**Hand-over after the site visit: remote manipulator for the active cells**

The customer handles radioactive material. When something spills or jams, nobody may go in. They want a tracked remote manipulator on a tether that picks things up, turns valves and drags wreckage clear. They expect three machines a year.

**Work**
- Lift 73 kg with the hand 1 m ahead of the vehicle's foremost part.
- Reach the floor 500 mm ahead of it, and fittings 2.5 m up.
- Carry the load round to either side and to the rear without driving.
- Drag 227 kg, which takes a pull of 2,227 N, and travel at 7 m/min or more.
- Grip objects up to 110 mm wide with at least 800 N.
- Change between a gripping hand and a lifting hook inside the cell, with nobody there.

**Site**
- Doorways are 1,100 mm wide and 2,000 mm high.
- Door sills and hoses are up to 80 mm high.
- The goods lift allows 600 kg for the machine without its tether.
- The operators sit behind shielding, 110 m of cable away, with 115 V AC. They see only pictures and must be able to judge depth.

**Conditions**
- Strong gamma radiation, which kills ordinary control electronics.
- Dust, and a wash-down with water after each job.

**Safety**
- At a stop or a loss of power the load must not drop and the vehicle must not roll. The operators still want to see after a stop.
- A dead machine must be recoverable by hauling it out backward.

The designer's answer:

## What 73 kg at arm's length does

The load is 73 × 9.81 = 716 N. With the arm straight it hangs 1,745 mm from the column's axis, which is 1,101 mm ahead of the spare hand, the foremost fixed part. I take the machine as 500 kg, or 4,905 N. The weight must then act no further from the column than:

- ahead, tipping over the idlers: 376 − 716 × 1,369 / 4,905 = 176 mm
- to the side, over a track's middle: 346 − 716 × 1,399 / 4,905 = 142 mm
- to the rear, over the last road wheels: 294 − 716 × 1,451 / 4,905 = 82 mm

The outstretched arm alone moves the centre of mass by an estimated 120 mm. That leaves 56 mm ahead and 22 mm to the side, while the rear tips. The spare tether on its post isn't counted; it helps ahead and harms behind. Beyond 120° of slew a warning lamp therefore lights, and the operator keeps the full load within 0.9 m of the column. On a 5° slope the side tips too: a centre of mass 22 / tan 5° = 251 mm up is enough. Switches on slew and arm must limit the reach beside and behind; ballast for the slope ahead has to be worked out within the goods lift's last 100 kg. None of the changes asked for here is in the model below yet. They hold up its release, and so does the buyer's answer about the post.

## A short arm on a rising column

| Question | Chosen | Alternative, and why it loses |
|---|---|---|
| Reaching 2.5 m | Carriage that climbs 700 mm | A fixed shoulder at 749 mm needs an arm 310 mm longer, which adds 716 × 0.31 = 222 N·m of tipping |
| Driving the arm | Three worm drives in the shoulder, with chains outward | With a motor in each joint, the load alone asks 1,000 N·m of the shoulder and 774 of the elbow, and the motors' weight rides on the arm |
| Motor control | At the console, one core per motor | Controllers aboard stand in the radiation |
| Judging depth | Two cameras on separate booms | One camera gives one line of sight |
| Changing hands | Bayonet, turned by the wrist's own roll | A powered latch needs another motor and more cores |

## Chains that pass the torque by

The elbow and wrist chains react at the shoulder housing, so each drive carries only its own link's share. Forearm and hand also keep their attitude when an inner joint moves.

At 735 N·m and a pitch radius of 37.1 mm the wrist chains pull 19.8 kN. The 80H heavy chain allows 20.6 kN. At the limiter's 850 N·m the pull is 22.9 kN, over that allowance but far under the 85 kN at which the chain breaks; how many such peaks it stands before it tires has to be worked out. Elbow and wrist turn in plain bushes, because a ball bearing of that size can't take this pull. Each worm wheel sits on a friction limiter, which also slips when the lift or the tracks load the hand.

| Axis | Needed | Available |
|---|---|---|
| Each track, without rolling drag | 1,114 N × 0.121 m = 135 N·m | 160 N·m |
| Slew, on a 5° slope | about 1,850 × sin 5° = 161 N·m | 215 N·m |
| Lift, at 4 kN | 4,000 × 0.006 / (2π × 0.34) = 11.2 N·m | 12 N·m |
| Shoulder, elbow | about 470 and 400 N·m | 650 N·m each |
| Wrist pitch | about 735 N·m | 41 × 45 × 0.41 = 756 N·m, rated 750 |
| Wrist extension | up to about 2.6 kN | 2.5 kN, clutch at 3 |
| Roll, load 65 mm off axis | 47 N·m | 18 × 50/18 = 50 N·m before losses, rated 47 |
| Grip, 800 N a finger, without friction | 2 × 800 × 68/30 = 3.6 kN | 4 kN |
| Boom rise, about 21 kg | 60 N·m | 130 N·m |
| Boom swing, on a 5° slope | 11 N·m | 45 N·m |
| Pan and tilt | about 9 kg | unit rated for 18 kg |

The column slews on a crossed-roller ring. The carriage's rollers stand 205 mm apart in height, on both sides. Load and arm together give about 1,850 N·m, so each loaded roller bears 1,850 / 0.205 / 2 = 4.5 kN. They run on hardened strips, not on the tube.

## A hand that changes itself

The spindle's two claws enter the hand through notches and turn a quarter. Sprung pins lock them. In a fork on the vehicle's nose, two horns push the pins back, so the same quarter turn releases the hand and uncouples it from the grip rod. The jaws close to 1 mm and open to 128.

## Making three a year

No piece repays a mould or die at this volume. Nearly everything is sawn, laser-cut, bent, milled or turned, so shapes stay flat, round or open to a cutter.

| Pieces | Material | Process |
|---|---|---|
| Hull, rear box, tether post | Steel S235 | Laser, bend, saw, weld, paint |
| Decks, carriage plates | Aluminium 6061-T6 | Laser; spacing edges milled |
| End wheels; road discs | 6061-T6; C45 | Turned |
| Bogies, wheel arms | S235 | Laser, seats bored |
| Column tube; guide strips | Stainless 304; 420 | Tube with milled grooves; hardened and ground |
| Shoulder sides, arm bars, wrist body | 6061-T6 | Milled |
| Upper arm covers | 7075-T6 | Milled, hexagons broached |
| Worm plates | 42CrMo4 | Milled, bored |
| Pivot shafts, arm sprockets | 42CrMo4 | Turned, milled |
| Quill; its liner | 304; phosphor bronze | Turned from tube |
| Links, fingers | 304 | Milled |
| Boom links, pedestals | 6061-T6 | Milled |

Motors, worm sets, chains, belts, bearings, lead screws, cameras, lamps and pan-tilt heads are bought.

## One core per motor

The 22 mm tether holds 38 cores, two coaxial cables and an earth. The 23 feeds of drive motors and brakes pass through contactors in the rear box. The stop button opens these, while cameras and lamps stay live. A mesh grip takes the tether's pull into an eye bolt, not into the connector.

A loom with a slack loop feeds the carriage at any height. The wrist's cable runs through the hollow pivots and a covered groove in the upper arm.

## Assembly and service

1. Weld the hull. Fit drives, axles and wheels.
2. Slide the idlers back, lay on the endless belts and tension them.
3. Fit the turntable and decks, then the slew drive, rear box and forks, then the column. Shim the lift screw and build the carriage round the column.
4. Fit the shoulder as a bench-built unit, then forearm and wrist, then the upper bars.
5. Add the booms and the post.

Each arm chain has a plugged window for its connecting link and a shoe that is set from outside. A belly hatch opens to the track chains.

## Check against the brief

| Target | Verdict |
|---|---|
| Three a year | Met: no moulds or dies |
| 73 kg, 1 m ahead | Reach met, 1,101 mm, for a load with a handle; lifting torque and stability to be tested |
| Floor at 500 mm; 2.5 m up | Met: over 850 mm; 2,890 mm |
| Load to side and rear | Missed straight behind, where the tether post stands, at full reach to the rear and, on a 5° slope, to the side; side on the level to be tested. For the buyer: may loads go down beside the post, or must it move? |
| Pull 2,227 N | Drives give 2 × 160 / 0.121 = 2,645 N; rolling drag and the floor's friction, at least 2,227 / 4,905 = 0.45, to be tested |
| 7 m/min | Met: about 8.8 |
| Grip 110 mm, 800 N | Width met, 128 mm; force 882 N before friction, to be tested |
| Hand change | To be tested |
| Turning valves | The roll gives 47 N·m and has no end stop; for the buyer: what torque do the valves need? |
| Doorway | Met with booms swung in and raised: about 950 × 1,740 mm |
| 80 mm sills | Clearance met, 96 mm under the bogie brackets; climbing to be tested |
| 600 kg | About 500 kg estimated; to be weighed |
| 110 m of cable, 115 V | Length met, 122 m; the console that makes the motors' supply from 115 V is a separate unit, still to be designed |
| Depth from pictures | To be tested |
| Radiation, dust, wash-down | Radiation missed by the 24 V supply, the lamps' transistors, PTFE and acetal; the rest to be tested |
| Stop, power loss | Worms, screws and brakes hold; to be tested |
| Hauling out | Missed over an 80 mm sill, where it takes 6.2 kN; on the level to be tested |

Trade-offs I accept, save where something must change:

- Wrist pitch has 2 % in hand, roll nothing, and extension can fall short of its worst case. None of this is settled: extension must get a stronger motor and screw, the pitch motor must be sized again once the hand has been weighed, and the roll motor once the valves' torque is known.
- The arm motors sit in a closed housing and are for short runs only; how long they may run before they overheat is still to be measured.
- The jaws can't hold 73 kg by friction: 2 × 882 × 0.2 = 353 N. The full load must hang by a handle from the lifting hook. That seats it up to 80 mm further out than the jaws do, so the wrist must be run in by as much.
- The 24 V supply and the lamps' transistors are still aboard. Gamma kills both, so a transformer with a plain rectifier, and relays that start the lamps through resistors, must replace them; their weight, and how steady they keep the cameras' 24 V, have to be worked out. PTFE linings and acetal shoes break down early under gamma, so graphited bronze bushes and bronze shoes must take their place, and the wrist's friction be reckoned anew. Rubber ages with dose, and needs a date for its renewal.
- The column's slot is open to water; a seal and a drain protect its foot.
- The track motors' clutches slip at 180 N·m, above the drives' 160. A dead machine so rolls out under 2 × 180 / 0.121 = 2,975 N and its rolling drag; with clutches released by hand from below it would first drag on locked tracks. Over an 80 mm sill the belts' rear slope tilts to 42° and bears half the weight, which takes 2,975 / cos 42° + 2,453 × tan 42° = 6.2 kN. The mesh grip bears 6 kN and the eye bolt 3.4, so a stronger eye bolt, grip and tether have to be worked out.
- The carriage must rise 60 mm before the column slews, and the arm must fold to pass the tether post.

design.py (build123d, millimetres) builds the pieces and their assembly, and ends with product, the parts list, where each made piece names the folder of its shop programs. Its other words: bodies: what moves as one, the first standing still; joins: how the copies of a body hold; joints: a tree, each at 0 in the pose drawn; stops: copies that meet at the end of a range; loops: pins that close a linkage; couples: gears, screws, belts and cables; springs: their two ends; cables: drawn only; order: each copy with the way it comes from, and how far; show: about six seconds of the product at work; yearly: how many are made in a year; spec: the ratings, loads, sizes and flows of such a product; drives: what moves each axis; tools: tool points with their payload; tolerances: datums, sizes and fits that matter, by piece. Part 1 of 6:

FILE: design.py
"""A tracked, tethered manipulator with a slewing column, a chain-driven arm and two camera booms."""
import functools
import math
from collections import namedtuple
from contextlib import contextmanager

from build123d import *


def polar(radius, angle, centre=(0, 0)):
    return (centre[0] + radius * math.cos(math.radians(angle)), centre[1] + radius * math.sin(math.radians(angle)))


def ring(pcd, count, start=45, centre=(0, 0)):
    return [polar(pcd / 2, start + k * 360 / count, centre) for k in range(count)]


def grid(xs, ys):
    return [(x, y) for x in xs for y in ys]


def at_z(z, points):
    return [(x, y, z) for x, y in points]


def at_x(x, points):
    return [(x, y, z) for y, z in points]


def at_y(y, points):
    return [(x, y, z) for x, z in points]


# Screws: ISO coarse pitch, clearance hole, counterbore, head sizes (across, high) and socket
PITCH = {3: 0.5, 4: 0.7, 5: 0.8, 6: 1, 8: 1.25, 10: 1.5, 12: 1.75, 16: 2, 20: 2.5}
CLEAR = {3: 3.4, 4: 4.5, 5: 5.5, 6: 6.6, 8: 9, 10: 11, 12: 13.5, 16: 17.5}
COUNTERBORE = {3: 6.5, 4: 7.5, 5: 9.5, 6: 11, 8: 14, 10: 17.5}
CAP_HEAD = {3: 5.5, 4: 7, 5: 8.5, 6: 10, 8: 13, 10: 16}
SOCKET = {3: 2.5, 4: 3, 5: 4, 6: 5, 8: 6, 10: 8}
HEX_HEAD = {8: (13, 5.3), 10: (16, 6.4), 12: (18, 7.5), 16: (24, 10), 20: (30, 12.5)}
NUT = {3: (5.5, 2.4), 4: (7, 3.2), 5: (8, 4.7), 6: (10, 5.2), 8: (13, 6.8), 10: (16, 8.4), 12: (18, 10.8), 16: (24, 14.8)}
WASHER = {8: (8.4, 16, 1.6), 10: (10.5, 20, 2), 16: (17, 30, 3)}
BEARINGS = {"6004": (20, 42, 12), "6205": (25, 52, 15), "6206": (30, 62, 16), "61911": (55, 80, 13), "NJ1011": (55, 90, 18)}
KEYS = {8: (3, 3, 1.4), 12: (4, 4, 1.8), 14: (5, 5, 2.3), 16: (5, 5, 2.3), 20: (6, 6, 2.8), 25: (8, 7, 3.3), 30: (8, 7, 3.3), 35: (10, 8, 3.3), 45: (10, 8, 3.3)}  # DIN 6885: shaft, width, height, depth in the hub
LEAD, TIGHT, TIGHTER, K5, N7 = 0.5, 0.03, 0.05, 0.01, 0.02  # lead-in chamfer; interference of a press fit, and of one that nothing else secures; oversize of a bearing's journal; undersize of its seat
PIN_SEAT = {d: d - 0.02 for d in (4, 6, 8)}  # reamed under size, so that a hardened pin stays in
CIRCLIPS = {14: (13.4, 19, 1), 28: (26.6, 34, 1.5), 45: (42.5, 54, 1.75)}  # DIN 471: shaft, groove, outside, thickness
BACKLASH, KEY_PLAY, SLIP = 0.15, 0.04, 0.02  # SLIP: the undersize of a keyed shaft that a screw holds in its hub
# Roller chains ISO 606 and their sprockets
Chain = namedtuple("Chain", "pitch roller plate width rows tooth teeth tip neck")
TRACK_CHAIN = Chain(15.875, 10.16, 14.7, 36.2, (-8.3, 8.3), 9, 14, 78, 54)  # 10B-2
ARM_CHAIN = Chain(25.4, 15.88, 24.1, 36.6, (0,), 14.5, 9, 80, 49)  # 80H
CHAIN_DIP, SHOE_FLAT = 14, 50  # how far a tensioner's shoe presses a strand in, and over what length
UP, DOWN, LEFT, RIGHT, BACK, FRONT = (0, 0, 1), (0, 0, -1), (1, 0, 0), (-1, 0, 0), (0, 1, 0), (0, -1, 0)
SIDES = {1: "left", -1: "right"}

# Hull: welded plate, with the deck screwed on
HULL_X, SIDE_T, BELLY_T, REAR_T = 292, 10, 6, 8
HULL_FRONT, HULL_REAR, HULL_FLOOR, HULL_TOP, HULL_CHIN = -493, 515, 110, 387, 60
HULL_INSIDE = HULL_X - SIDE_T
DECK_X, DECK_T, DECK_SEAM = 388, 8, 10
DECK = HULL_TOP + DECK_T
BULKHEAD_X, BULKHEAD_FRONT, BULKHEAD_TOP = 100, 90, 310
TABLE_T, TABLE_FRONT, TABLE_REAR, TABLE_SCREWS = 20, -290, 125, (-220, -75, 70)  # the plate that carries the column
FRONT_DECK_SCREWS, REAR_DECK_SCREWS = grid((-270, -125, 125, 270), (-6,)) + grid((-270, 270), (-238,)), grid((-270, -125, 125, 270), (26,))
EDGE_SCREWS, SPARE_HOLES = (-440, 98, 470), grid((215, 256), (-392,)) + grid((326, 371), (-227,))
HATCH, HATCH_T, HATCH_SCREWS, DRAIN_D = (80, 170, 460), 3, grid((-88, 88), (180, 270, 360, 450)), 8  # under the track chains
PORT, PORT_D, PORT_RING, PORT_PCD = (-166, 272), 100, 140, 122
PLUGS = grid((-258, 258), (205,))
LUG_X, LUG_WIDTH, LUG_T, LUG_REAR, LUG_EYE, LUG_BOLTS = 316, 54, 10, -403, -523, (-422, -474)
FORK_X, FORK_Y, FORK_Z, FORK_T, FORK_MOUTH, FORK_WIDTH, FORK_SEAT = 140, -594, 490, 12, 72, 122, 3
FORK_POST, FORK_POST_FOOT, FORK_POST_SCREWS = (60, 30), 343, grid((-16, 16), (362,))
POST_Y, POST_D, POST_FOOT, POST_TOP, POST_BLOCKS, POST_SCREW_X = 548, 50, 190, 1668, (200, 340), 36
EYES = grid((-230, 230), (350,))
# Tracks: centres as (y, z)
BELT_X, BELT_WIDTH, BELT_T, RIB_HIGH, RIB_WIDTH, RIBS, GUIDE_WIDTH, GUIDE_HIGH = 346, 92, 12, 8, 12, 96, 18, 12
IDLER_D, DRIVE_D, ROAD_D, WHEEL_WIDTH, WEB = 296, 230, 116, 84, (338, 348)
TREAD = BELT_T + RIB_HIGH
IDLER, DRIVE_WHEEL, TRACK_SPAN = (-376, TREAD + IDLER_D / 2), (414, 238), 16 * TRACK_CHAIN.pitch
TRACK_MOTOR_AT = (DRIVE_WHEEL[0] - TRACK_SPAN, DRIVE_WHEEL[1])
BOGIE, BOGIE_SPAN, BOGIE_T, BOGIE_ROCK, ROAD_Z, LAST_ROAD_Y = (-30, 116), 72, 25, 3, TREAD + ROAD_D / 2, 294
HUB_PCD, HUB_FLANGE, HOUSING_PCD, OUTER_PCD, HOUSING_PILOT, CAN_PCD, CAN_BORE, DISC_D, DISC_X = 80, 100, 80, 100, 62, 141, 126, 200, 386
OUTER_BEARING, HUB_X, HUB_KEY = 304, (320, 358), 339  # on the drive axle
IDLER_BEARINGS = (312, 341)  # where the two 6205 begin
SLIDE_T, SLIDE_BOLTS, BRACKET_BOLT, BRACKET_SCREWS, PUSH_SCREW, SLIDE_END = 10, grid((-312,), (143, 197)), (-171, 186), grid((-28,), (165, 198)), (320, 222), -102
SLIDE_BACK, SLIDE_AHEAD, GUIDE_SLEEVE, PUSH_LONG = 25, 20, (10.5, 14, 10.2), 140  # the idler's travel from its running place
BRACKET_X, BRACKET_BLOCK, BRACKET_FOOT = 360, (-65, 10, 241), 148
ARM_ANGLE, ARM_BOLTS = 115, (78, 106)  # the last road wheel's arm
TRACK_MOTOR = ((116, 105), (100, 155), (60, 5), (25, 61), (90, 8))
TRACK_CHAIN_X, SPROCKET_SCREW_X, BOGIE_PIN = 62, 82, 30
# Rear box
BOX_FRONT, BOX_TOP, BOX_T, RIM_T, LID_X, LID_INSET, LID_HIGH = 160, 640, 2, 5, 366, 22, 14
CLIP_X, CLIP_LEG, CLIP_T, CLIP_LONG, CLIP_HOLE = 308, 40, 4, 54, 25
LATCHES = [(s * (LID_X + 9), y, 90 - 90 * s) for s in (1, -1) for y in (255, 425)] + [(x, y, turn) for x in (-240, 240) for y, turn in ((BOX_FRONT + LID_INSET - 9, -90), (HULL_REAR - LID_INSET + 9, 90))]
INLET, INLET_SCREWS, BACK_SCREWS = (250, 520), grid((-24, 24), (-70, 70)), grid((-150, 150), (HULL_TOP - 9,))
SERVICE_PLUG, GRIP_SLEEVE, GRIP_AXIS = (238, 550), (130, 330), 14.5
DECK_WAY, DECK_WAY_D, LOOM_WAY, LIFT_CLIP = (0, 300), 44, (-330, 560), (0, 130, 135)  # cable ways
FUSE_RAIL, CONTACTORS, SUPPLY, BOARD, EARTH = (40, 400), grid(range(100, 341, 48), (250,)), (-270, 300), (-110, 235), (300, 420)  # inside the rear box
BOARD_SIZE, BOARD_HOLES, BOARD_LIFT = (120, 80), grid((-55, 55), (-35, 35)), 12
# Slew drive and its case on the deck
SLEW_MODULE, SLEW_TEETH, PINION_TEETH, FOOT_D = 3, 110, 24, 220  # gears
PINION_Y, SLEW_MOTOR_Z = -SLEW_MODULE * (SLEW_TEETH + PINION_TEETH) / 2, 492
SLEW_FLANGE, SLEW_SCREWS = (58, -78), grid((-48, 48), (48,)) + grid((-30, 30), (-68,))
CASE_X, CASE_T, CASE_FRONT, CASE_REAR, CASE_TOP, CASE_BASE_T, CASE_NOSE = 120, 8, -430, -118, 578, 6, -492
CASE_SCREWS, CASE_LID_SCREWS = grid((-130, 130), (-478, -324, -140)), grid((-116, 116), (-400, -280, -148))
CASE_PLUGS = ((-352, 523, 32), (-400, 478, 40), (-312, 472, 22))
CASE_PEGS, APRON_T = grid((60, 100), (545,)), 3
BLISTER, BLISTER_SIZE, BLISTER_HIGH, BLISTER_SCREWS = (-212, SLEW_MOTOR_Z), (146, 96), 72, grid((-68, 68), (-60, 60))
# Tether hanger
HANGER_Z, HANGER_END, HANGER_FOOT, SADDLE, SADDLE_R, SADDLE_Z = 1640, 880, 1130, (-95, 452), 55, 1580

SLEW, UPPER_ANGLE, FORE_ANGLE, HAND_ANGLE, EXTENDED, ROLL = -3, 30, 56, -43, 99, 42
# Column
COLUMN_D, COLUMN_WALL, COLUMN_TOP, CAP_D, CAP_FOOT, CAP_FLAT, PEG_Z = 150, 8, 1705, 160, 1620, 70, 1634
BASE_D, BASE_TOP, TUBE_FOOT, BASE_SCREW_Z, FOOT_TOP = 170, 570, 450, 545, 405
THRUST_Z, SCREW_SEAL, DRAIN_Z, WHEEL_SEAT = TUBE_FOOT - 23, (38, 52, 7), TUBE_FOOT + 6, 4.5
SLEW_BEARING, SLEW_INNER_PCD, SLEW_OUTER_PCD = (90, 210, 25), 112, 190
SLEW_Z = HULL_TOP - TABLE_T - SLEW_BEARING[2]
SLEW_SHAFT = HULL_TOP - 18 - SLEW_Z + 19.5
STRIP_X, STRIP_WIDTH, STRIP_T, STRIP_SCREWS, LOW_PEG_Z = 72, 19.5, 12, (590, *range(700, 1501, 100), 1604), 631
LIFT, LIFT_LEAD, LIFT_SCREW_D, NUT_Z, NUT_HIGH, NUT_PCD, NUT_REACH, SLOT_WIDTH = 700, 6, 32, 720, 48, 65, 62, 30  # the screw
SCREW_SHIM, SCREW_FLOAT, THRUST_ROOM, CAP_BUSH_Z = (25, 35, 2), 0.3, 48, COLUMN_TOP - 42
SCREW_SHOULDER = CAP_BUSH_Z - SCREW_FLOAT - SCREW_SHIM[2]
LIFT_MOTOR = ((80, 75), (76, 115), (50, 4), (14, 52), (65, 6))
# Carriage
CARRIAGE_X, CARRIAGE_T, CARRIAGE_Y, CARRIAGE_FOOT, CARRIAGE_TOP, BACK_TOP = 87, 15, 125, 660, 905, 1155
CARRIAGE_OUT = CARRIAGE_X + CARRIAGE_T
ROLLER_D, ROLLER_COLLAR, SWITCH_SPAN, ROLLER_Z, PAD_Z, CROSS_SCREWS, TONGUE_SCREWS = 26, 13, 32, (680, 885), (712, 853), (690, 875), (NUT_Z + 12, NUT_Z + 36)
ROLLER_SINK = 1  # the rollers stand in spot faces, clear of the tube
JUNCTION, JUNCTION_Z, JUNCTION_PLUGS, JUNCTION_Y, LOOM_Z = (170, 205, 104), 1042, (66, 6, -32, -64), 50, -62
JUNCTION_SCREWS, JUNCTION_LID_SCREWS, JUNCTION_EARTH = grid((-55, 55), (-70, 70)), grid((-77, 77), (-94, 94)), (55, -5)
SWING, SWING_LUGS, BRACKET_HOLES = (203, 75), ((716, 740), (838, 862)), grid((-20, 20), (762, 816))
# Shoulder: three worm drives side by side
SHOULDER, SHOULDER_X, SHOULDER_T, SHOULDER_NOSE, SHOULDER_R, WRAP_T = (-348, 749), 114, 11.5, (-340, 741), 98, 2
SHOULDER_TIES, SHOULDER_SEAT, SHOULDER_BOSS, SHOULDER_IN = grid((-146,), (668, 718, 768, 818)), 15, (108, 6.5), SHOULDER_X - SHOULDER_T
WORM_MODULE, WORM_TEETH, WORM_D, WORM_LONG, WHEEL_FACE, DRIVE_PITCH = 3, 45, 36, 48, 30, 68
WORM_LEAD, WORM_ROOT, WORM_TIP = math.pi * WORM_MODULE, WORM_D - 2.5 * WORM_MODULE, 2.2  # one start, right hand; the groove's width at its root
WORM_Y, WORM_PLATES, WORM_PLATE_T = SHOULDER[0] + (WORM_MODULE * WORM_TEETH + WORM_D) / 2, (672, 800), 18
WORM_SHIM, LIMITER = (28, 40, 0.5), (62, 104, 10)  # under the lower bearing; the torque limiter on a wheel's side
SPUR_MODULE, SPUR_TEETH, SPUR_Z, SPUR_HUB = 2, 30, (815, 834), (26, 5)
ARM_MOTOR_Y, ARM_MOTOR = WORM_Y + SPUR_MODULE * SPUR_TEETH, ((62, 70), (60, 84), (36, 4), (14, 34), (50, 5))
WORM_PLATE_SCREWS, WORM_PLATE_DOWELS = ([(WORM_Y + y, z + WORM_PLATE_T / 2) for z, ys in zip(WORM_PLATES, rows) for y in ys] for rows in (((-16, 16), (-16, 16, 78)), ((-31, 0), (0, 46))))
WRAP_SCREWS, ARM_WAY = (-300, -160), (-62, -146)

# Arm: each link is two hollow bars; z is the distance from the arm's middle
LINK = 12.5 * ARM_CHAIN.pitch - 0.75  # short of the chain's run by what the tensioner takes up
DRUM_D, CAVITY, COVER_T, COVER_PCD, COVER_ANGLES, DOWEL_ANGLE, CAP_PCD, CAP_RIM = 132, 100, 6, 116, (80, 150, 210, 280), 115, 118, 3
BAR_HIGH = 108
UPPER_X, UPPER_FLOOR, COVER_BOSS, BOSS_D = (123, 171), 5, 15, 48
FORE_X, FORE_FLOOR, FORE_BOSS, FORE_COVER_T = (64, 110), 4, 60, 4
UPPER_CHAIN, FORE_CHAIN, SHOE_HIGH, SHOE_WALL, SHOE_SCREWS, LINK_WINDOW = 147.5, 87.5, 41, -44, (-18, 18), (50, 24, 37)
SLEEVE_ENDS, COLLAR_D, WRIST_BUSH_D = (DRIVE_PITCH - WHEEL_FACE / 2 - 5, UPPER_CHAIN + ARM_CHAIN.tooth / 2), 62, 60
SHAFT_D, SHAFT_BORE, SHAFT_HEX, SHAFT_KEY, SLEEVE_D, SLEEVE_HEX, BUSH_D, HUB_END, HUB_SCREW = 35, 20, 30, (-13, 63), 55, 48, 39, -46, -30
SPINE, WIRE_WAY, WIRE_SLOT = (52, 9, 14), 7, (36, 24, 10)  # the wrist's cable lies in the upper bar's spine and enters the shafts by a slot
SPACER_D, SPACER_BORE, SPACER_PCD, PASS_D = 92, 69, 79, 81
# Wrist: z runs along the hand from the pitch axis, y is up when the hand is level
WRIST_X, BLOCK, BLOCK_Y, NECK_Y, NECK_END, WINDOW_X = 58, (-140, 80), 54, 24, 255, 26
WRIST_POCKET, WRIST_LID_SCREWS = (28, -116, 66), grid((-42, 42), (-110, 60))
HOOD_X, HOOD_START, HOOD_TOP, HOOD_DISC, HOOD_SCREWS = 35, 96, 110, (175, 112), (-47, 47)
FLANGE_END, FLANGE_X, FLANGE_BOLTS, BARREL_BOLTS = 280, 62, grid((-42, 42), (-12, 12)), grid((-45, 45), (-32, 32))
SEAM, FLANGE_SEAM, BLOCK_SEAM = (1.6, 0.5), 267, -88  # width and depth of the seams, and where they lie
BARREL_D, BARREL_END, BARREL_FLAT, EAR_SLOT, EAR_SLOT_END, RIB_X, RIB_TOP, RIB_SCREWS, RIB_SINK = 124, 465, 57, 42, 426, 24, 108, (101, 445), 13
LINER_D, LINER_END, WIPER = 97, 456, (102, 7)
QUILL_D, QUILL, CARRIER_Z, STROKE, QUILL_SCREWS = 92, (295, 468), 283, 100, [polar(43, a + b) for a in (0, 180) for b in (-40, 0, 40)]
ROLL_MODULE, ROLL_TEETH, ROLL_PINION, ROLL_GEAR_Z, SPINDLE_BEARINGS = 1.5, 50, 18, (301, 315), (318, 449)
ROLL_Y, EXTEND_Y = ROLL_MODULE * (ROLL_TEETH + ROLL_PINION) / 2, -72
ROLL_MOTOR, EXTEND_MOTOR, GRIP_MOTOR = ((40, 62), (38, 72), (22, 2), (12, 32), (31, 4)), ((40, 50), (38, 72), (22, 2), (12, 160), (31, 4)), ((40, 78), (38, 72), (22, 2), (14, 60), (31, 4))
# Hand
COUPLING_D, COUPLING_END, HAND_NECK_D, HEAD, HEAD_X, HEAD_Y, HEAD_SLOT = 90, 512, 70, (535, 563), 73, 21, 521
# The bayonet that takes either hand: two claws on the spindle's nose go in through notches and turn a quarter, and two pins on a sprung collar lock them
NOSE_D, CUP, CLAW_R, CLAW_HALF, CLAW_Z, NOTCH_HALF, LOCK_Y, LOCK_PIN_Z = 52, (486, 508), 33, 10, (494, 502), 13.5, 39, 475
RIM_D, RIM_FLATS, RIM_Z, COLLAR, COLLAR_TRAVEL, SPRING_SEAT = 100, 91, 506, (474, 480), 6, 464
ROD_D, ROD_SOCKET, HAMMER, KEY_PIN_Z = 30, (452, 492), (481, 487), 470  # the same quarter turn couples the grip rod to the hand's stem
PIVOT_Z, PIVOT_X, PIN_SPACING, FINGER_LINK, LINK_WIDTH, LINK_T, TONGUE_T, CRANK, FINGER_TIP, YOKE_HALF = 551, 44.5, 19, 68, 14, 24, 10, 30, 708, 13
GRIP_CLOSE, GRIP_OPEN = 33, 23  # the links' angles from parallel; the jaws close to 1 and open to 128

# Camera booms. Poses as (swing, rise, pan, tilt); a boom is drawn with x rearward, y up and z outward from its swing axis.
BOOM_POSE = {1: (27, 57, -13, -2), -1: (35, 53, -26, 1)}
SWING_RANGE, RISE_RANGE, PAN_RANGE, TILT_RANGE = (15, 100), (15, 80), 160, 45
ROOT, BOOM_LINK, ROOT_CORNER, KNEE_R, BOOM_HALF, BOOM_COVER_T, BOOM_BOSS = (-110, 819), 302, (-32, 44, 20), 57, 27, 4, -7
YOKE_PLATE, YOKE_R, RISE_PCD, RISE_D, RISE_LONG = (30, 44), 82, 124, 150, 90
TIE_R, TIE_ANGLE, TIE_Z = 35, 50, (4, 12)  # the rod that keeps the knee level
PIN_END, PIN_WAYS, ROOT_CAP, ROOT_CAP_PCD = 2.5, [polar(TIE_R, angle) for angle in (-75, 75)], 100, 84
BOOM_WALL, BOOM_SCREWS = 10, grid((-42,), (-54, 54)) + grid((BOOM_LINK / 2,), (-55, 55)) + [(BOOM_LINK + KNEE_R - 5.5, 0)]
KNEE_PLATE, KNEE_BOLTS, PEDESTAL, PEDESTAL_AF, PEDESTAL_Z, PEDESTAL_DISC, PEDESTAL_PCD = (-41, -29), grid((-112, -142), (-6, 32)), (-225, 26), 134, (-22, 48), (160, 6), 120
SWING_SET_SCREWS = (760, 815)  # hold the lower pin and the motor's shaft
SWING_MOTOR, SWING_SCREWS = ((66, 148), (33, 92), (36, 4), (20, 70), (52, 5)), grid((-44, -66), (-24, 24))
# Pan and tilt head, from its foot; camera, from the tilt axis
HEAD_HALF, HEAD_DEEP, HEAD_BODY, TILT_Z, TILT_R, TABLE_Z = 119, 83, 62, 198, 68, (72, 81)
HOUSING_X, HOUSING_Y, HOUSING_HIGH, HOUSING_T, ROOF_END, CAMERA_SHIFT = 87, (-150, 275), 147, 1.5, 120, 10
CAMERA_SCREWS, LAMP_POST, LAMP_POST_HIGH = grid((-35, 35), (-50, 50)), 30, 56

# The stored tether: layers of loops over the hanger
TETHER_D, LOOPS, LOOP_PITCH, LOOP_TOP_R, LOOP_FOOT_R, LOOP_FOOT_Z, LOOP_FRONT, LOOP_LEAN = 22, (12, 12, 7), 23.5, 68, 180, 400, 592, 30


# ---- Sketches and holes that many pieces share

def polygon(*corners):
    """A face through (x, y) corners; a third number rounds the corner, or chamfers it if negative."""
    turns = []
    for before, corner, after in zip(corners[-1:] + corners[:-1], corners, corners[1:] + corners[:1]):
        p, size = Vector(corner[:2]), corner[2] if len(corner) > 2 else 0
        a, b = (Vector(before[:2]) - p).normalized(), (Vector(after[:2]) - p).normalized()
        half = math.radians(a.get_angle(b)) / 2
        run = size / math.tan(half) if size > 0 else -size
        turns.append((p + a * run, p + (a + b).normalized() * (size / math.sin(half) - size) if size > 0 else None, p + b * run))
    edges = []
    for (start, middle, end), following in zip(turns, turns[1:] + turns[:1]):
        if (end - start).length > 1e-6:
            edges.append(Edge.make_line(start, end) if middle is None else Edge.make_three_point_arc(start, middle, end))
        if (following[0] - end).length > 1e-6:
            edges.append(Edge.make_line(end, following[0]))
    face = Face(Wire(edges))
    return face if face.normal_at().Z > 0 else -face


def frame(x0, x1, y0, y1, radius=0):
    return polygon((x0, y0, radius), (x1, y0, radius), (x1, y1, radius), (x0, y1, radius))


def section(*corners):
    """The half section of a turned piece through (diameter, z) corners. Square outside corners get the lead-in chamfer, unless a third number says otherwise."""
    points = [(c[0] / 2, c[1]) for c in corners]
    sense = sum(p[0] * q[1] - p[1] * q[0] for p, q in zip(points, points[1:] + points[:1]))
    out = []
    for o, p, q, corner in zip(points[-1:] + points[:-1], points, points[1:] + points[:1], corners):
        a, b = Vector(p) - Vector(o), Vector(q) - Vector(p)
        lead = p[0] > 0 and a.cross(b).Z * sense > 0 and abs(a.dot(b)) < 1e-6 and min(a.length, b.length) >= 3 * LEAD
        out.append((*p, corner[2] if len(corner) > 2 else -LEAD * lead))
    return Plane.XZ * polygon(*out)


def wrap(*circles):
    """The face that a band round these (x, y, radius) circles, taken anticlockwise, shuts in."""
    pairs = list(zip(circles, circles[1:] + circles[:1]))
    normals = [math.degrees(math.atan2(b[1] - a[1], b[0] - a[0]) - math.acos((a[2] - b[2]) / math.dist(a[:2], b[:2]))) for a, b in pairs]
    edges = []
    for (a, b), come, go in zip(pairs, normals[-1:] + normals[:-1], normals):
        edges.append(Edge.make_three_point_arc(*(polar(a[2], t, a) for t in (come, come + (go - come) % 360 / 2, go))))
        edges.append(Edge.make_line(polar(a[2], go, a), polar(b[2], go, b)))
    return Face(Wire(edges))


def folded(path, thick, radius):
    """The section of bent sheet: one face follows the path, the metal lies to its left."""
    ways = [(Vector(q) - Vector(p)).normalized() for p, q in zip(path, path[1:])]
    near, far = [], []
    for p, a, b in zip(path, ways[:1] + ways, ways + ways[-1:]):
        turn, mitre = a.cross(b).Z, Vector(p) + Vector(-a.Y - b.Y, a.X + b.X) * (thick / (1 + a.dot(b)))
        near.append((*p, (radius + thick * (turn > 0)) * (abs(turn) > 1e-6)))
        far.append((mitre.X, mitre.Y, (radius + thick * (turn < 0)) * (abs(turn) > 1e-6)))
    return polygon(*near, *far[::-1])


def sunk(points, into, *steps):
    """Cuts a stepped hole, given as (diameter, depth) corners, at each point."""
    tool = Solid.revolve(Plane.XZ * polygon((0, 0), *((d / 2, -z) for d, z in steps)), 360, Axis.Z)
    with Locations(*(Plane(p, z_dir=-Vector(into)) for p in points)):
        add(tool, mode=Mode.SUBTRACT)


def drilled(points, into, d, depth):
    sunk(points, into, (d, 0), (d, depth), (0, depth))


def seat(points, into, d, depth):
    """A bore for a fit, with its lead-in."""
    sunk(points, into, (d + 2 * LEAD, 0), (d, LEAD), (d, depth), (0, depth))


def tapped(points, into, m, depth=None):
    """A blind thread, with the core hole three pitches deeper."""
    depth, core = depth or math.ceil(2 * m + 1.5 * PITCH[m]), round(m - PITCH[m] + 0.01, 1)
    sunk(points, into, (m, 0), (m, depth), (core, depth), (core, depth + 3 * PITCH[m]), (0, depth + 3 * PITCH[m] + 0.3 * core))


def counterbored(points, into, m, depth, head=None):
    head = head or m + 0.5
    sunk(points, into, (COUNTERBORE[m], 0), (COUNTERBORE[m], head), (CLEAR[m], head), (CLEAR[m], depth), (0, depth))


def countersunk(points, into, m, depth):
    sunk(points, into, (2.24 * m, 0), (CLEAR[m], 1.12 * m - CLEAR[m] / 2), (CLEAR[m], depth), (0, depth))


def slab(face, start, end, plane=Plane.XY, mode=Mode.ADD):
    """Extrudes a face between two heights over a plane."""
    extrude(plane.offset(start) * face, end - start, dir=plane.z_dir, mode=mode)


def hexagon(across, turn=0):
    return polygon(*ring(across / math.cos(math.pi / 6), 6, 30 + turn))


def keyway(d, start, end, plane=Plane.XY):
    """The groove in a hub, toward +x."""
    width, depth = KEYS[d][0] + KEY_PLAY, KEYS[d][2]
    slab(frame(0, d / 2 + depth, -width / 2, width / 2), start, end, plane, Mode.SUBTRACT)


def keyseat(d, middle, length):
    """The seat of a round-ended key in a shaft along z, toward +x."""
    width, height, depth = KEYS[d]
    slab(frame(-width / 2, width / 2, middle - length / 2, middle + length / 2, width / 2), d / 2 + depth - 0.2 - height, d, Plane.YZ, Mode.SUBTRACT)


def flats(across, start, end, turn=0):
    """Mills a hexagon on a shaft along z."""
    slab(Face(frame(-across, across, -across, across).outer_wire(), [hexagon(across, turn).outer_wire()]), start, end, mode=Mode.SUBTRACT)


def gear(module, teeth):
    """Involute teeth of 20 degrees, one on +x."""
    pitch, pressure = module * teeth / 2, math.radians(20)
    base, tip, root = pitch * math.cos(pressure), pitch + module, pitch - 1.25 * module
    involute = lambda r: math.tan(a := math.acos(min(base / r, 1))) - a
    half = lambda r: math.degrees((math.pi * module - BACKLASH) / 4 / pitch + involute(pitch) - involute(r))
    low = max(base, root)
    radii, edges = (low, (2 * low + tip) / 3, tip), []
    for k in range(teeth):
        t = k * 360 / teeth
        edges += [Edge.make_three_point_arc(*(polar(r, t + way * half(r)) for r in radii)) for way in (-1, 1)]
        edges.append(Edge.make_three_point_arc(*(polar(tip, t + way * half(tip)) for way in (-1, 0, 1))))
        edges.append(Edge.make_three_point_arc(polar(root, t + half(low)), polar(root, t + 180 / teeth), polar(root, t + 360 / teeth - half(low))))
        if low > root:
            edges += [Edge.make_line(polar(root, t + way * half(low)), polar(low, t + way * half(low))) for way in (-1, 1)]
    return Face(Wire(edges))


def clip_seat(d, face, way):
    """The (diameter, z) corners of a circlip's groove, from the face that the ring holds toward this side."""
    groove, _, thick = CIRCLIPS[d]
    return [(groove, face), (groove, face + way * (thick + 0.1)), (d, face + way * (thick + 0.1), 0)]


def pitch_radius(chain):
    return chain.pitch / 2 / math.sin(math.pi / chain.teeth)


def sprocket_rows(chain, middle):
    """The (diameter, z) corners of a sprocket's blank, going up."""
    faces = [(middle + row - chain.tooth / 2, middle + row + chain.tooth / 2) for row in chain.rows]
    return [corner for low, high in faces for corner in ((chain.neck, low), (chain.tip, low, 0), (chain.tip, high, 0), (chain.neck, high))]


def sprocket_teeth(chain, middle):
    """Cuts the roller gaps, one toward +y."""
    radius, flank, half = chain.roller / 2 + 0.1, 28, chain.rows[-1] + chain.tooth / 2
    point = pitch_radius(chain) - radius / math.sin(math.radians(flank))
    reach = chain.tip / 2 + 0.5 - point
    with BuildSketch(Plane.XY.offset(middle - half)) as gaps:
        with PolarLocations(0, chain.teeth, 90):
            add(polygon((point, 0, radius), (point + reach, -reach * math.tan(math.radians(flank))), (point + reach, reach * math.tan(math.radians(flank)))))
    extrude(gaps.sketch, 2 * half, mode=Mode.SUBTRACT)


# ---- Standard parts

@functools.cache
def make_cap_screw(m, length):
    with BuildPart() as screw:
        revolve(section((0, -length), (m, -length, -0.1 * m), (m, 0), (CAP_HEAD[m], 0, 0), (CAP_HEAD[m], m, -0.1 * m), (0, m)), Axis.Z)
        slab(hexagon(SOCKET[m]), 0.45 * m, m, mode=Mode.SUBTRACT)
    return screw.part


@functools.cache
def make_sunk_screw(m, length):
    with BuildPart() as screw:
        revolve(section((0, -length), (m, -length, -0.1 * m), (m, -0.62 * m), (2.24 * m, 0), (0, 0)), Axis.Z)
        slab(hexagon(round(0.64 * m * 2) / 2), -0.44 * m, 0, mode=Mode.SUBTRACT)
    return screw.part


@functools.cache
def make_button_screw(m, length):
    with BuildPart() as screw:
        revolve(section((0, -length), (m, -length, -0.1 * m), (m, 0), (1.9 * m, 0, 0), (1.9 * m, 0.08 * m), (1.5 * m, 0.36 * m), (0.78 * m, 0.55 * m), (0, 0.55 * m)), Axis.Z)
        slab(hexagon(round(0.64 * m * 2) / 2), 0.2 * m, m, mode=Mode.SUBTRACT)
    return screw.part


@functools.cache
def make_hex_bolt(m, length):
    with BuildPart() as bolt:
        revolve(section((0, -length), (m, -length, -0.6), (m, 0, 0), (0, 0)), Axis.Z)
        slab(hexagon(HEX_HEAD[m][0]), 0, HEX_HEAD[m][1])
    return bolt.part


@functools.cache
def make_set_screw(m, length):
    with BuildPart() as screw:
        revolve(section((0, -length), (m, -length, -0.1 * m), (m, 0, 0), (0, 0)), Axis.Z)
        slab(hexagon(m / 2), -0.5 * m, 0, mode=Mode.SUBTRACT)
    return screw.part


@functools.cache
def make_nut(m, high=None):
    with BuildPart() as nut:
        slab(hexagon(NUT[m][0]), 0, high or NUT[m][1])
        drilled([(0, 0, 0)], UP, m, NUT[m][1])
    return nut.part


def make_lock_nut():
    """ISO 7040 M16, with its nylon insert."""
    with BuildPart() as nut:
        add(make_nut(16))
        revolve(section((16, NUT[16][1], 0), (22.6, NUT[16][1], 0), (22.6, 19.6, 1.7), (16, 19.6, 0)), Axis.Z)
    return nut.part


@functools.cache
def make_sleeve(bore, outer, length):
    """A washer, spacer or plain bush."""
    with BuildPart() as sleeve:
        revolve(section((bore, 0), (outer, 0), (outer, length), (bore, length)), Axis.Z)
    return sleeve.part


@functools.cache
def make_dowel(d, length):
    with BuildPart() as dowel:
        revolve(section((0, 0), (d, 0), (d, length), (0, length)), Axis.Z)
    return dowel.part


@functools.cache
def make_shoulder_screw(d, length, m, thread):
    """ISO 7379; the shoulder stands on z = 0."""
    with BuildPart() as screw:
        revolve(section((0, -thread), (m, -thread), (m, 0), (d - 0.04, 0, 0), (d - 0.04, length), (1.5 * d, length, 0), (1.5 * d, length + 0.65 * d), (0, length + 0.65 * d)), Axis.Z)
        slab(hexagon(d / 2), length + 0.25 * d, length + d, mode=Mode.SUBTRACT)
    return screw.part


@functools.cache
def make_key(d, length):
    """A parallel key as it lies in a shaft along z, toward +x."""
    width, height, depth = KEYS[d]
    with BuildPart() as key:
        slab(frame(-width / 2, width / 2, -length / 2, length / 2, width / 2), d / 2 + depth - 0.2 - height, d / 2 + depth - 0.2, Plane.YZ)
    return key.part


@functools.cache
def make_circlip(d):
    groove, outer, thick = CIRCLIPS[d]
    with BuildPart() as clip:
        revolve(section((groove, 0, 0), (outer, 0, 0), (outer, thick, 0), (groove, thick, 0)), Axis.Z)
        slab(frame(0, outer, -1.5, 1.5), 0, thick, mode=Mode.SUBTRACT)
    return clip.part


@functools.cache
def make_inner_ring(size):
    bore, outer, width = BEARINGS[size]
    corner = 1 if size in ("6205", "6206") else 0  # it clears the fillet of the drive axle
    with BuildPart() as race:
        revolve(section((bore, 0, -corner), (bore + 0.32 * (outer - bore), 0, 0), (bore + 0.32 * (outer - bore), width, 0), (bore, width, -corner)), Axis.Z)
    return race.part


@functools.cache
def make_outer_ring(size):
    """With its balls or rollers, and its seals."""
    bore, outer, width = BEARINGS[size]
    lip, land = bore + 0.32 * (outer - bore) + 0.1, outer - 0.25 * (outer - bore)
    with BuildPart() as race:
        revolve(section((lip, 0.3, 0), (land, 0.3), (land, 0), (outer, 0, 0), (outer, width, 0), (land, width), (land, width - 0.3), (lip, width - 0.3, 0)), Axis.Z)
    return race.part


# Taper roller bearing 30203, to its data sheet; the back of the outer ring lies on z = 0
TAPER_BORE = 17  # bore
TAPER_OD = 40  # outside diameter
TAPER_T = 13.25  # width in all, back to back
TAPER_B = 12  # width of the inner ring
TAPER_CW = 11  # width of the outer ring
TAPER_RI = 1  # inner ring: corner radius at the back, smallest
TAPER_RO = 1.0  # outer ring: corner radius at the back, smallest
TAPER_ROLLER = 5.4  # roller diameter, middle
TAPER_N = 14  # rollers
TAPER_ANGLE = 13.134  # outer raceway from the axis
TAPER_LEAN = 11.054  # roller axis from the shaft's axis
TAPER_APEX = -66.056  # height where the cones meet
TAPER_S = 74.325  # from there to the roller's middle


def make_taper_outer_ring():
    slope = math.tan(math.radians(TAPER_ANGLE))
    with BuildPart() as ring:
        Cylinder(TAPER_OD / 2, TAPER_CW, align=(Align.CENTER, Align.CENTER, Align.MIN))
        fillet(ring.edges().filter_by(GeomType.CIRCLE).sort_by(Axis.Z)[0], TAPER_RO)
        Cone(0.04 - TAPER_APEX * slope, 0.04 + (TAPER_CW - TAPER_APEX) * slope, TAPER_CW, align=(Align.CENTER, Align.CENTER, Align.MIN), mode=Mode.SUBTRACT)
    return ring.part


def make_taper_inner_ring():
    half = math.radians(TAPER_ANGLE - TAPER_LEAN)  # the roller's own taper
    slope = math.tan(math.radians(TAPER_LEAN) - half)
    long = 0.68 * TAPER_B
    low, high = TAPER_T - 0.87 * TAPER_B, TAPER_T - 0.19 * TAPER_B  # the raceway lies between two ribs
    r_low, r_high = (low - TAPER_APEX) * slope + 0.05, (high - TAPER_APEX) * slope + 0.05
    cage = (TAPER_BORE + TAPER_OD) / 4 + 0.2 * TAPER_ROLLER
    flare = 0.41 * TAPER_B * math.tan(math.radians(TAPER_LEAN))
    with BuildPart() as ring:
        with Locations((0, 0, (low + high) / 2)):
            Cone(cage - flare, cage + flare, 0.82 * TAPER_B)
            Cone(cage - flare - 0.12 * TAPER_ROLLER, cage + flare - 0.12 * TAPER_ROLLER, 0.82 * TAPER_B, mode=Mode.SUBTRACT)
        with Locations(*[Rot(0, 0, 360 * k / TAPER_N) * Pos(0, 0, TAPER_APEX) * Rot(0, TAPER_LEAN, 0) * Pos(0, 0, TAPER_S) for k in range(TAPER_N)]):
            Cone((TAPER_S - long / 2) * math.tan(half), (TAPER_S + long / 2) * math.tan(half), long)
        with BuildSketch(Plane.XZ):
            Polygon((TAPER_BORE / 2, TAPER_T - TAPER_B), (r_low + 0.12 * TAPER_ROLLER, TAPER_T - TAPER_B), (r_low + 0.12 * TAPER_ROLLER, low), (r_low, low), (r_high, high),
                    (r_high + 0.35 * TAPER_ROLLER, high), (r_high + 0.35 * TAPER_ROLLER, TAPER_T), (TAPER_BORE / 2, TAPER_T), align=None)
        revolve(axis=Axis.Z)
        fillet(ring.edges().filter_by(GeomType.CIRCLE).group_by(Axis.Z)[-1].sort_by(SortBy.RADIUS)[0], TAPER_RI)
    return ring.part


@functools.cache
def make_chain(chain, span, phase=0, shoe=False):
    """A closed chain round two sprockets, at the origin and at x = span. Phase is how far the first has turned, in degrees; a shoe presses in the strand at +y."""
    run, ramp, radius, teeth, pins = round(2 * span / chain.pitch) / 2, (span - SHOE_FLAT) / 2, pitch_radius(chain), chain.teeth, []
    for k in range(round(2 * run + teeth)):
        s = (k - phase * teeth / 360) % (2 * run + teeth)
        far, s = s >= run + teeth / 2, s % (run + teeth / 2)
        x, y = (s * span / run, radius) if s < run else polar(radius, 90 - (s - run) * 360 / teeth, (span, 0))
        if s < run and shoe and not far:
            y -= CHAIN_DIP * min(1, max(0, (min(x, span - x) - 4) / (ramp - 4)))
        pins.append((span - x, -y) if far else (x, y))

    def loop(r):
        with BuildSketch(mode=Mode.PRIVATE) as inside:
            add(wrap((0, 0, r), (span, 0, r)))
            if shoe:
                add(polygon((4, r + 5), (4, r), (ramp, r - CHAIN_DIP), (span - ramp, r - CHAIN_DIP), (span - 4, r), (span - 4, r + 5)), mode=Mode.SUBTRACT)
        return inside.sketch

    outside, inside = loop(radius + chain.plate / 3), loop(radius - 0.39 * chain.plate)
    faces = [-chain.width / 2, *(row + side * (chain.tooth / 2 + 0.4) for row in chain.rows for side in (-1, 1)), chain.width / 2]
    with BuildPart() as links:
        with BuildSketch(mode=Mode.PRIVATE) as plates:
            add(outside)
            add(inside, mode=Mode.SUBTRACT)
            with Locations(*pins):
                Circle(chain.plate / 2)
        for start, end in zip(faces[::2], faces[1::2]):
            slab(plates.sketch, start, end)
        with Locations(*pins):
            Cylinder(chain.roller / 2, 2 * faces[-2] + 1)
    return links.part


@functools.cache
def make_motor_case(box, can, boss, shaft, screws):
    """A DC gear motor whose face lies on z = 0: gearbox, motor and pilot as (diameter, length), screws as (circle, size)."""
    end = box[1] + can[1]
    with BuildPart() as case:
        revolve(section((shaft[0] + 0.2, boss[1], 0), (boss[0] - 0.05, boss[1]), (boss[0] - 0.05, 0), (box[0], 0), (box[0], -box[1]), (can[0], -box[1]), (can[0], 14 - end, 0), (can[0] - 1.5, 14 - end),
                        (can[0] - 1.5, 13 - end), (can[0], 13 - end, 0), (can[0], -end, 2), (0, -end), (0, -12), (shaft[0] + 0.2, -12)), Axis.Z)
        drilled(at_z(0, ring(screws[0], 4)), DOWN, screws[1], 2.5 * screws[1])
    return case.part


@functools.cache
def make_motor_shaft(d, length, keyed, over=TIGHT):
    """An output shaft with its key, which lies in the last stretch of it."""
    with BuildPart() as shaft:
        revolve(section((0, -11.9), (d + over, -11.9), (d + over, length), (0, length)), Axis.Z)
        with Locations((0, 0, length - 1 - keyed / 2)):
            add(make_key(d, keyed))
    return shaft.part


# ---- Hull. Side plates are drawn in (y, z), deck plates in (x, y).

def arm_bolts():
    return [polar(r, ARM_ANGLE, (LAST_ROAD_Y, ROAD_Z)) for r in ARM_BOLTS]


def make_side_plate():
    with BuildPart() as plate:
        slab(polygon((HULL_FRONT, HULL_TOP), (HULL_FRONT, HULL_FLOOR + HULL_CHIN, 14), (HULL_FRONT + HULL_CHIN, HULL_FLOOR, 14), (HULL_REAR, HULL_FLOOR), (HULL_REAR, HULL_TOP)), 0, SIDE_T)
        for points, d in (([TRACK_MOTOR_AT], CAN_BORE), ([DRIVE_WHEEL], HOUSING_PILOT + 0.5), (ring(CAN_PCD, 4, 45, TRACK_MOTOR_AT), CLEAR[6]), (ring(OUTER_PCD, 4, 45, DRIVE_WHEEL), 6),
                          (SLIDE_BOLTS + arm_bolts(), 10), ([BRACKET_BOLT], 16), (BRACKET_SCREWS, CLEAR[10]), (grid(TABLE_SCREWS, (HULL_TOP - TABLE_T / 2,)), CLEAR[8])):
            drilled(at_z(0, points), UP, d, SIDE_T)
        tapped([(y, HULL_TOP, SIDE_T / 2) for y in EDGE_SCREWS], FRONT, 5)
    return plate.part


def make_belly():
    """Front wall, chin and floor from one plate."""
    with BuildPart() as belly:
        slab(folded([(HULL_FRONT, HULL_TOP), (HULL_FRONT, HULL_FLOOR + HULL_CHIN), (HULL_FRONT + HULL_CHIN, HULL_FLOOR), (HULL_REAR, HULL_FLOOR)], BELLY_T, 8), -HULL_INSIDE, HULL_INSIDE, Plane.YZ)
        posts = [(s * FORK_X + x, z) for s in SIDES for x, z in FORK_POST_SCREWS]
        for points, d in (([PORT], PORT_D), (ring(PORT_PCD, 4, 0, PORT), 4), (PLUGS, 20), (posts, 6)):
            drilled(at_y(HULL_FRONT, points), BACK, d, BELLY_T)
        slab(frame(-HATCH[0], HATCH[0], *HATCH[1:], 15), HULL_FLOOR, HULL_FLOOR + BELLY_T, mode=Mode.SUBTRACT)
        drilled(at_z(HULL_FLOOR, HATCH_SCREWS), UP, 6, BELLY_T)
    return belly.part


def make_hatch_cover():
    """Its hole drains the hull. With it off, a hand reaches the track chains."""
    half, front, rear = HATCH
    with BuildPart() as cover:
        slab(frame(-half - 16, half + 16, front - 16, rear + 16, 10), 0, HATCH_T)
        drilled(at_z(0, HATCH_SCREWS), UP, CLEAR[6], HATCH_T)
        drilled([(0, (front + rear) / 2, 0)], UP, DRAIN_D, HATCH_T)
    return cover.part


def make_rear_plate():
    with BuildPart() as plate:
        slab(frame(-HULL_INSIDE, HULL_INSIDE, HULL_FLOOR + BELLY_T, HULL_TOP), 0, REAR_T)
        drilled(at_z(0, grid((-POST_SCREW_X, POST_SCREW_X), [z + 15 for z in POST_BLOCKS])), UP, 8, REAR_T)
        drilled(at_z(0, EYES), UP, CLEAR[12], REAR_T)
        drilled(at_z(0, BACK_SCREWS), UP, 6, REAR_T)
    return plate.part


def make_bulkhead():
    with BuildPart() as plate:
        slab(polygon((BULKHEAD_FRONT, HULL_FLOOR + BELLY_T), (HULL_REAR - REAR_T, HULL_FLOOR + BELLY_T), (HULL_REAR - REAR_T, BULKHEAD_TOP), (BULKHEAD_FRONT, BULKHEAD_TOP, 30)), 0, SIDE_T)
        for points, d in (([TRACK_MOTOR_AT], TRACK_MOTOR[2][0] + 0.5), (ring(TRACK_MOTOR[4][0], 4, 45, TRACK_MOTOR_AT), CLEAR[8]), ([DRIVE_WHEEL], HOUSING_PILOT + 0.5), (ring(HOUSING_PCD, 4, 45, DRIVE_WHEEL), 6)):
            drilled(at_z(0, points), UP, d, SIDE_T)
    return plate.part


def make_front_deck():
    with BuildPart() as deck:
        slab(polygon((-DECK_X, HULL_FRONT, 12), (DECK_X, HULL_FRONT, 12), (DECK_X, DECK_SEAM - 0.5), (-DECK_X, DECK_SEAM - 0.5)), 0, DECK_T)
        drilled([(0, 0, 0)], UP, FOOT_D + 2, DECK_T)
        slab(frame(-SLEW_FLANGE[0] - 2, SLEW_FLANGE[0] + 2, PINION_Y + SLEW_FLANGE[1] - 2, PINION_Y + SLEW_FLANGE[0] + 2, 5), 0, DECK_T, mode=Mode.SUBTRACT)
        drilled([(0, -330, 0)], UP, 22, DECK_T)  # the slew motor's cable way
        countersunk(at_z(DECK_T, FRONT_DECK_SCREWS), DOWN, 6, DECK_T)
        countersunk(at_z(DECK_T, grid((SIDE_T / 2 - HULL_X, HULL_X - SIDE_T / 2), EDGE_SCREWS[:1])), DOWN, 5, DECK_T)
        drilled(at_z(0, grid((-LUG_X, LUG_X), LUG_BOLTS) + SPARE_HOLES), UP, 8, DECK_T)
        drilled(at_z(0, CASE_SCREWS), UP, 5, DECK_T)
    return deck.part


def box_gear_screws():
    return [(FUSE_RAIL[0] + x, FUSE_RAIL[1]) for x in (-150, 150)] + [(x, y + way * 47) for x, y in CONTACTORS for way in (-1, 1)] + [(SUPPLY[0], SUPPLY[1] + y) for y in (-88, 88)]


def make_rear_deck():
    with BuildPart() as deck:
        slab(polygon((-DECK_X, DECK_SEAM + 0.5), (DECK_X, DECK_SEAM + 0.5), (DECK_X, HULL_REAR, 1), (-DECK_X, HULL_REAR, 1)), 0, DECK_T)
        drilled([(0, 0, 0)], UP, FOOT_D + 2, DECK_T)
        drilled(at_z(0, [DECK_WAY]), UP, DECK_WAY_D, DECK_T)
        countersunk(at_z(DECK_T, REAR_DECK_SCREWS), DOWN, 6, DECK_T)
        countersunk(at_z(DECK_T, grid((SIDE_T / 2 - HULL_X, HULL_X - SIDE_T / 2), EDGE_SCREWS[1:])), DOWN, 5, DECK_T)
        drilled(at_z(0, grid((-CLIP_X, CLIP_X), (BOX_FRONT - CLIP_HOLE,)) + [EARTH]), UP, 6, DECK_T)
        drilled(at_z(0, box_gear_screws()), UP, 5, DECK_T)
        drilled(at_z(0, [(BOARD[0] + x, BOARD[1] + y) for x, y in BOARD_HOLES]), UP, 3, DECK_T)
    return deck.part


def make_tow_lug():
    with BuildPart() as lug:
        half = LUG_WIDTH / 2
        slab(polygon((-half, LUG_REAR, 2), (-half, LUG_EYE - half, half), (half, LUG_EYE - half, half), (half, LUG_REAR, 2)), 0, LUG_T)
        drilled([(0, LUG_EYE, 0)], UP, 18, LUG_T)
        drilled([(0, y, 0) for y in LUG_BOLTS], UP, CLEAR[8], LUG_T)
    return lug.part


def make_port_ring():
    with BuildPart() as port:
        with BuildSketch():
            Circle(PORT_RING / 2)
            Circle(PORT_D / 2, mode=Mode.SUBTRACT)
        extrude(amount=4)
        countersunk(at_z(4, ring(PORT_PCD, 4, 0)), DOWN, 4, 4)
    return port.part


def make_port_filter():
    """Cut larger than its port, in which it holds itself."""
    with BuildPart() as mat:
        revolve(section((0, 0), (PORT_D + 4, 0, 0), (PORT_D + 4, BELLY_T, 0), (0, BELLY_T)), Axis.Z)
    return mat.part


def make_port_plug():
    with BuildPart() as plug:
        revolve(section((0, -10), (20, -10, -1), (20, 0), (34, 0, 0), (34, 3), (0, 3)), Axis.Z)
        slab(hexagon(27), 3, 13)
    return plug.part


def make_cable_clip():
    floor = HULL_FLOOR + BELLY_T - LIFT_CLIP[2]
    with BuildPart() as clip:
        slab(frame(-14, 14, -14, 14, 3), floor, floor + 3)
        slab(polygon((-6, floor), (6, floor), (6, 6, 6), (-6, 6, 6)), -4, 4, Plane.XZ)
        drilled([(0, -4, 0)], BACK, 7, 8)
    return clip.part


def make_eye_bolt():
    with BuildPart() as eye:
        revolve(section((0, -20.5), (12, -20.5), (12, 0), (30, 0), (30, 8), (0, 8)), Axis.Z)
        with Locations(Pos(0, 0, 26) * Rot(0, 90, 0)):
            Torus(21, 5.5)
    return eye.part


def make_tether_grip():
    """A wire mesh sleeve that tightens as it is pulled; it hangs on its hook in an eye whose centre is the origin."""
    start, end = GRIP_SLEEVE
    with BuildPart() as grip:
        with Locations((0, 28.4, 0)):
            Torus(16, 3)
        slab(frame(5, 25, 14.5, 30), -4, 4, mode=Mode.SUBTRACT)
        with Locations(Pos(0, 45, 0) * Rot(-90, 0, 0)):
            Cylinder(2.5, start - 35, align=(Align.CENTER, Align.CENTER, Align.MIN))
        with Locations(Pos(0, start, GRIP_AXIS) * Rot(-90, 0, 0)):
            add(make_sleeve(TETHER_D, TETHER_D + 4, end - start))
    return grip.part

# ---- Running gear. Round pieces turn about z, which points outward; for most of them z is the distance from the hull's middle.

def make_belt():
    wheels = lambda grow: ((*IDLER, IDLER_D / 2 + grow), (LAST_ROAD_Y, ROAD_Z, ROAD_D / 2 + grow), (*DRIVE_WHEEL, DRIVE_D / 2 + grow))
    with BuildPart() as belt:
        with BuildSketch(Plane.XY.offset(-BELT_WIDTH / 2)):
            add(outside := wrap(*wheels(BELT_T)))
            path = outside.outer_wire()
            with Locations(*(Location(path @ (k / RIBS), (0, 0, math.degrees(math.atan2((t := path % (k / RIBS)).Y, t.X)))) for k in range(RIBS))):
                Rectangle(RIB_WIDTH, 2 * RIB_HIGH - 0.02)
            add(wrap(*wheels(0)), mode=Mode.SUBTRACT)
        extrude(amount=BELT_WIDTH)
        with BuildSketch(Plane.XY.offset(-GUIDE_WIDTH / 2)):  # the rib that the wheels' grooves guide
            add(wrap(*wheels(1)))
            add(wrap(*wheels(-GUIDE_HIGH)), mode=Mode.SUBTRACT)
        extrude(amount=GUIDE_WIDTH)
    return belt.part


def end_wheel(d, dish, bore):
    inner, outer, groove = BELT_X - WHEEL_WIDTH / 2, BELT_X + WHEEL_WIDTH / 2, GUIDE_WIDTH / 2 + 1
    with BuildPart() as wheel:
        revolve(section((bore, WEB[0]), (dish - 10, WEB[0], 6), (dish, inner), (d, inner, -2), (d, BELT_X - groove, 0), (d - 2 * GUIDE_HIGH - 4, BELT_X - groove), (d - 2 * GUIDE_HIGH - 4, BELT_X + groove),
                        (d, BELT_X + groove, 0), (d, outer, -2), (dish, outer), (dish - 24, WEB[1], 10), (bore, WEB[1])), Axis.Z)
        drilled(at_z(WEB[0], ring(HUB_PCD, 4)), UP, CLEAR[8] if bore > 50 else 8, WEB[1] - WEB[0])
    return wheel.part


def make_idler_wheel():
    return end_wheel(IDLER_D, 216, 62)


def make_drive_wheel():
    return end_wheel(DRIVE_D, 160, 50)


def make_idler_hub():
    bore, width, (near, far) = BEARINGS["6205"][1] - N7, BEARINGS["6205"][2], IDLER_BEARINGS
    with BuildPart() as hub:
        revolve(section((bore, near), (62, near), (62, WEB[0] - 12), (HUB_FLANGE, WEB[0] - 12), (HUB_FLANGE, WEB[0]), (61.95, WEB[0]), (61.95, far + width), (bore, far + width), (bore, far), (46, far), (46, near + width), (bore, near + width)), Axis.Z)
        drilled(at_z(WEB[0], ring(HUB_PCD, 4)), DOWN, 8, 12)
    return hub.part


def make_idler_spacer():
    """It is faced to the length between the hub's shoulders, so that the axle's nut clamps the inner rings and not the balls."""
    start, end = IDLER_BEARINGS[0] + BEARINGS["6205"][2], IDLER_BEARINGS[1]
    with BuildPart() as spacer:
        revolve(section((25.2, start), (32, start), (32, end), (25.2, end)), Axis.Z)
    return spacer.part


def make_idler_axle():
    with BuildPart() as axle:
        revolve(section((0, HULL_X + SLIDE_T), (70, HULL_X + SLIDE_T), (70, 310), (32, 310), (32, 312), (25 + K5, 312), (25 + K5, 355.8), (16, 355.8), (16, 380, -1.3), (0, 380)), Axis.Z)
        drilled(at_z(310, ring(52, 4)), DOWN, 8, 10)
    return axle.part


def make_drive_hub():
    start, end = HUB_X
    with BuildPart() as hub:
        revolve(section((30, start), (40, start), (40, start + 4), (49.95, start + 4), (49.95, WEB[1]), (HUB_FLANGE, WEB[1]), (HUB_FLANGE, end), (30, end)), Axis.Z)
        keyway(30, start, end)
        drilled(at_z(end, ring(HUB_PCD, 4)), DOWN, CLEAR[8], end - WEB[1])
    return hub.part


def make_drive_axle():
    """The belt's 5.7 kN bend it with 70 MPa at the outer bearing's shoulder."""
    with BuildPart() as axle:
        revolve(section((0, 49), (25 + K5, 49), (25 + K5, 103, 1), (32, 103), (32, 110), (35, 113, 0), (35, OUTER_BEARING), (30 + K5, OUTER_BEARING, 1), (30 + K5, HUB_X[0] + 1, 0), (29.96, HUB_X[0] + 1),
                        (29.96, HUB_X[1] - 2), (16, HUB_X[1] - 2), (16, 385, -1.3), (0, 385)), Axis.Z)
        keyseat(25, 68, 32)
        keyseat(30, HUB_KEY, 32)
    return axle.part


def make_axle_housing():
    with BuildPart() as housing:
        revolve(section((44, -SIDE_T), (HOUSING_PILOT, -SIDE_T), (HOUSING_PILOT, 0), (96, 0), (96, 12), (52 - N7, 12), (52 - N7, -3), (44, -3)), Axis.Z)
        drilled(at_z(12, ring(HOUSING_PCD, 4)), DOWN, CLEAR[6], 12)
    return housing.part


def make_outer_housing():
    """It reaches into the drive wheel's dish, so that its bearing stands close to the belt."""
    floor, end, bore = OUTER_BEARING - HULL_X, HUB_X[0] - HULL_X, BEARINGS["6206"][1] - N7
    with BuildPart() as housing:
        revolve(section((52, -SIDE_T), (HOUSING_PILOT, -SIDE_T), (HOUSING_PILOT, 0), (116, 0), (116, 12), (84, 12), (84, end), (bore, end), (bore, floor), (52, floor)), Axis.Z)
        drilled(at_z(12, ring(OUTER_PCD, 4)), DOWN, CLEAR[6], 12)
    return housing.part
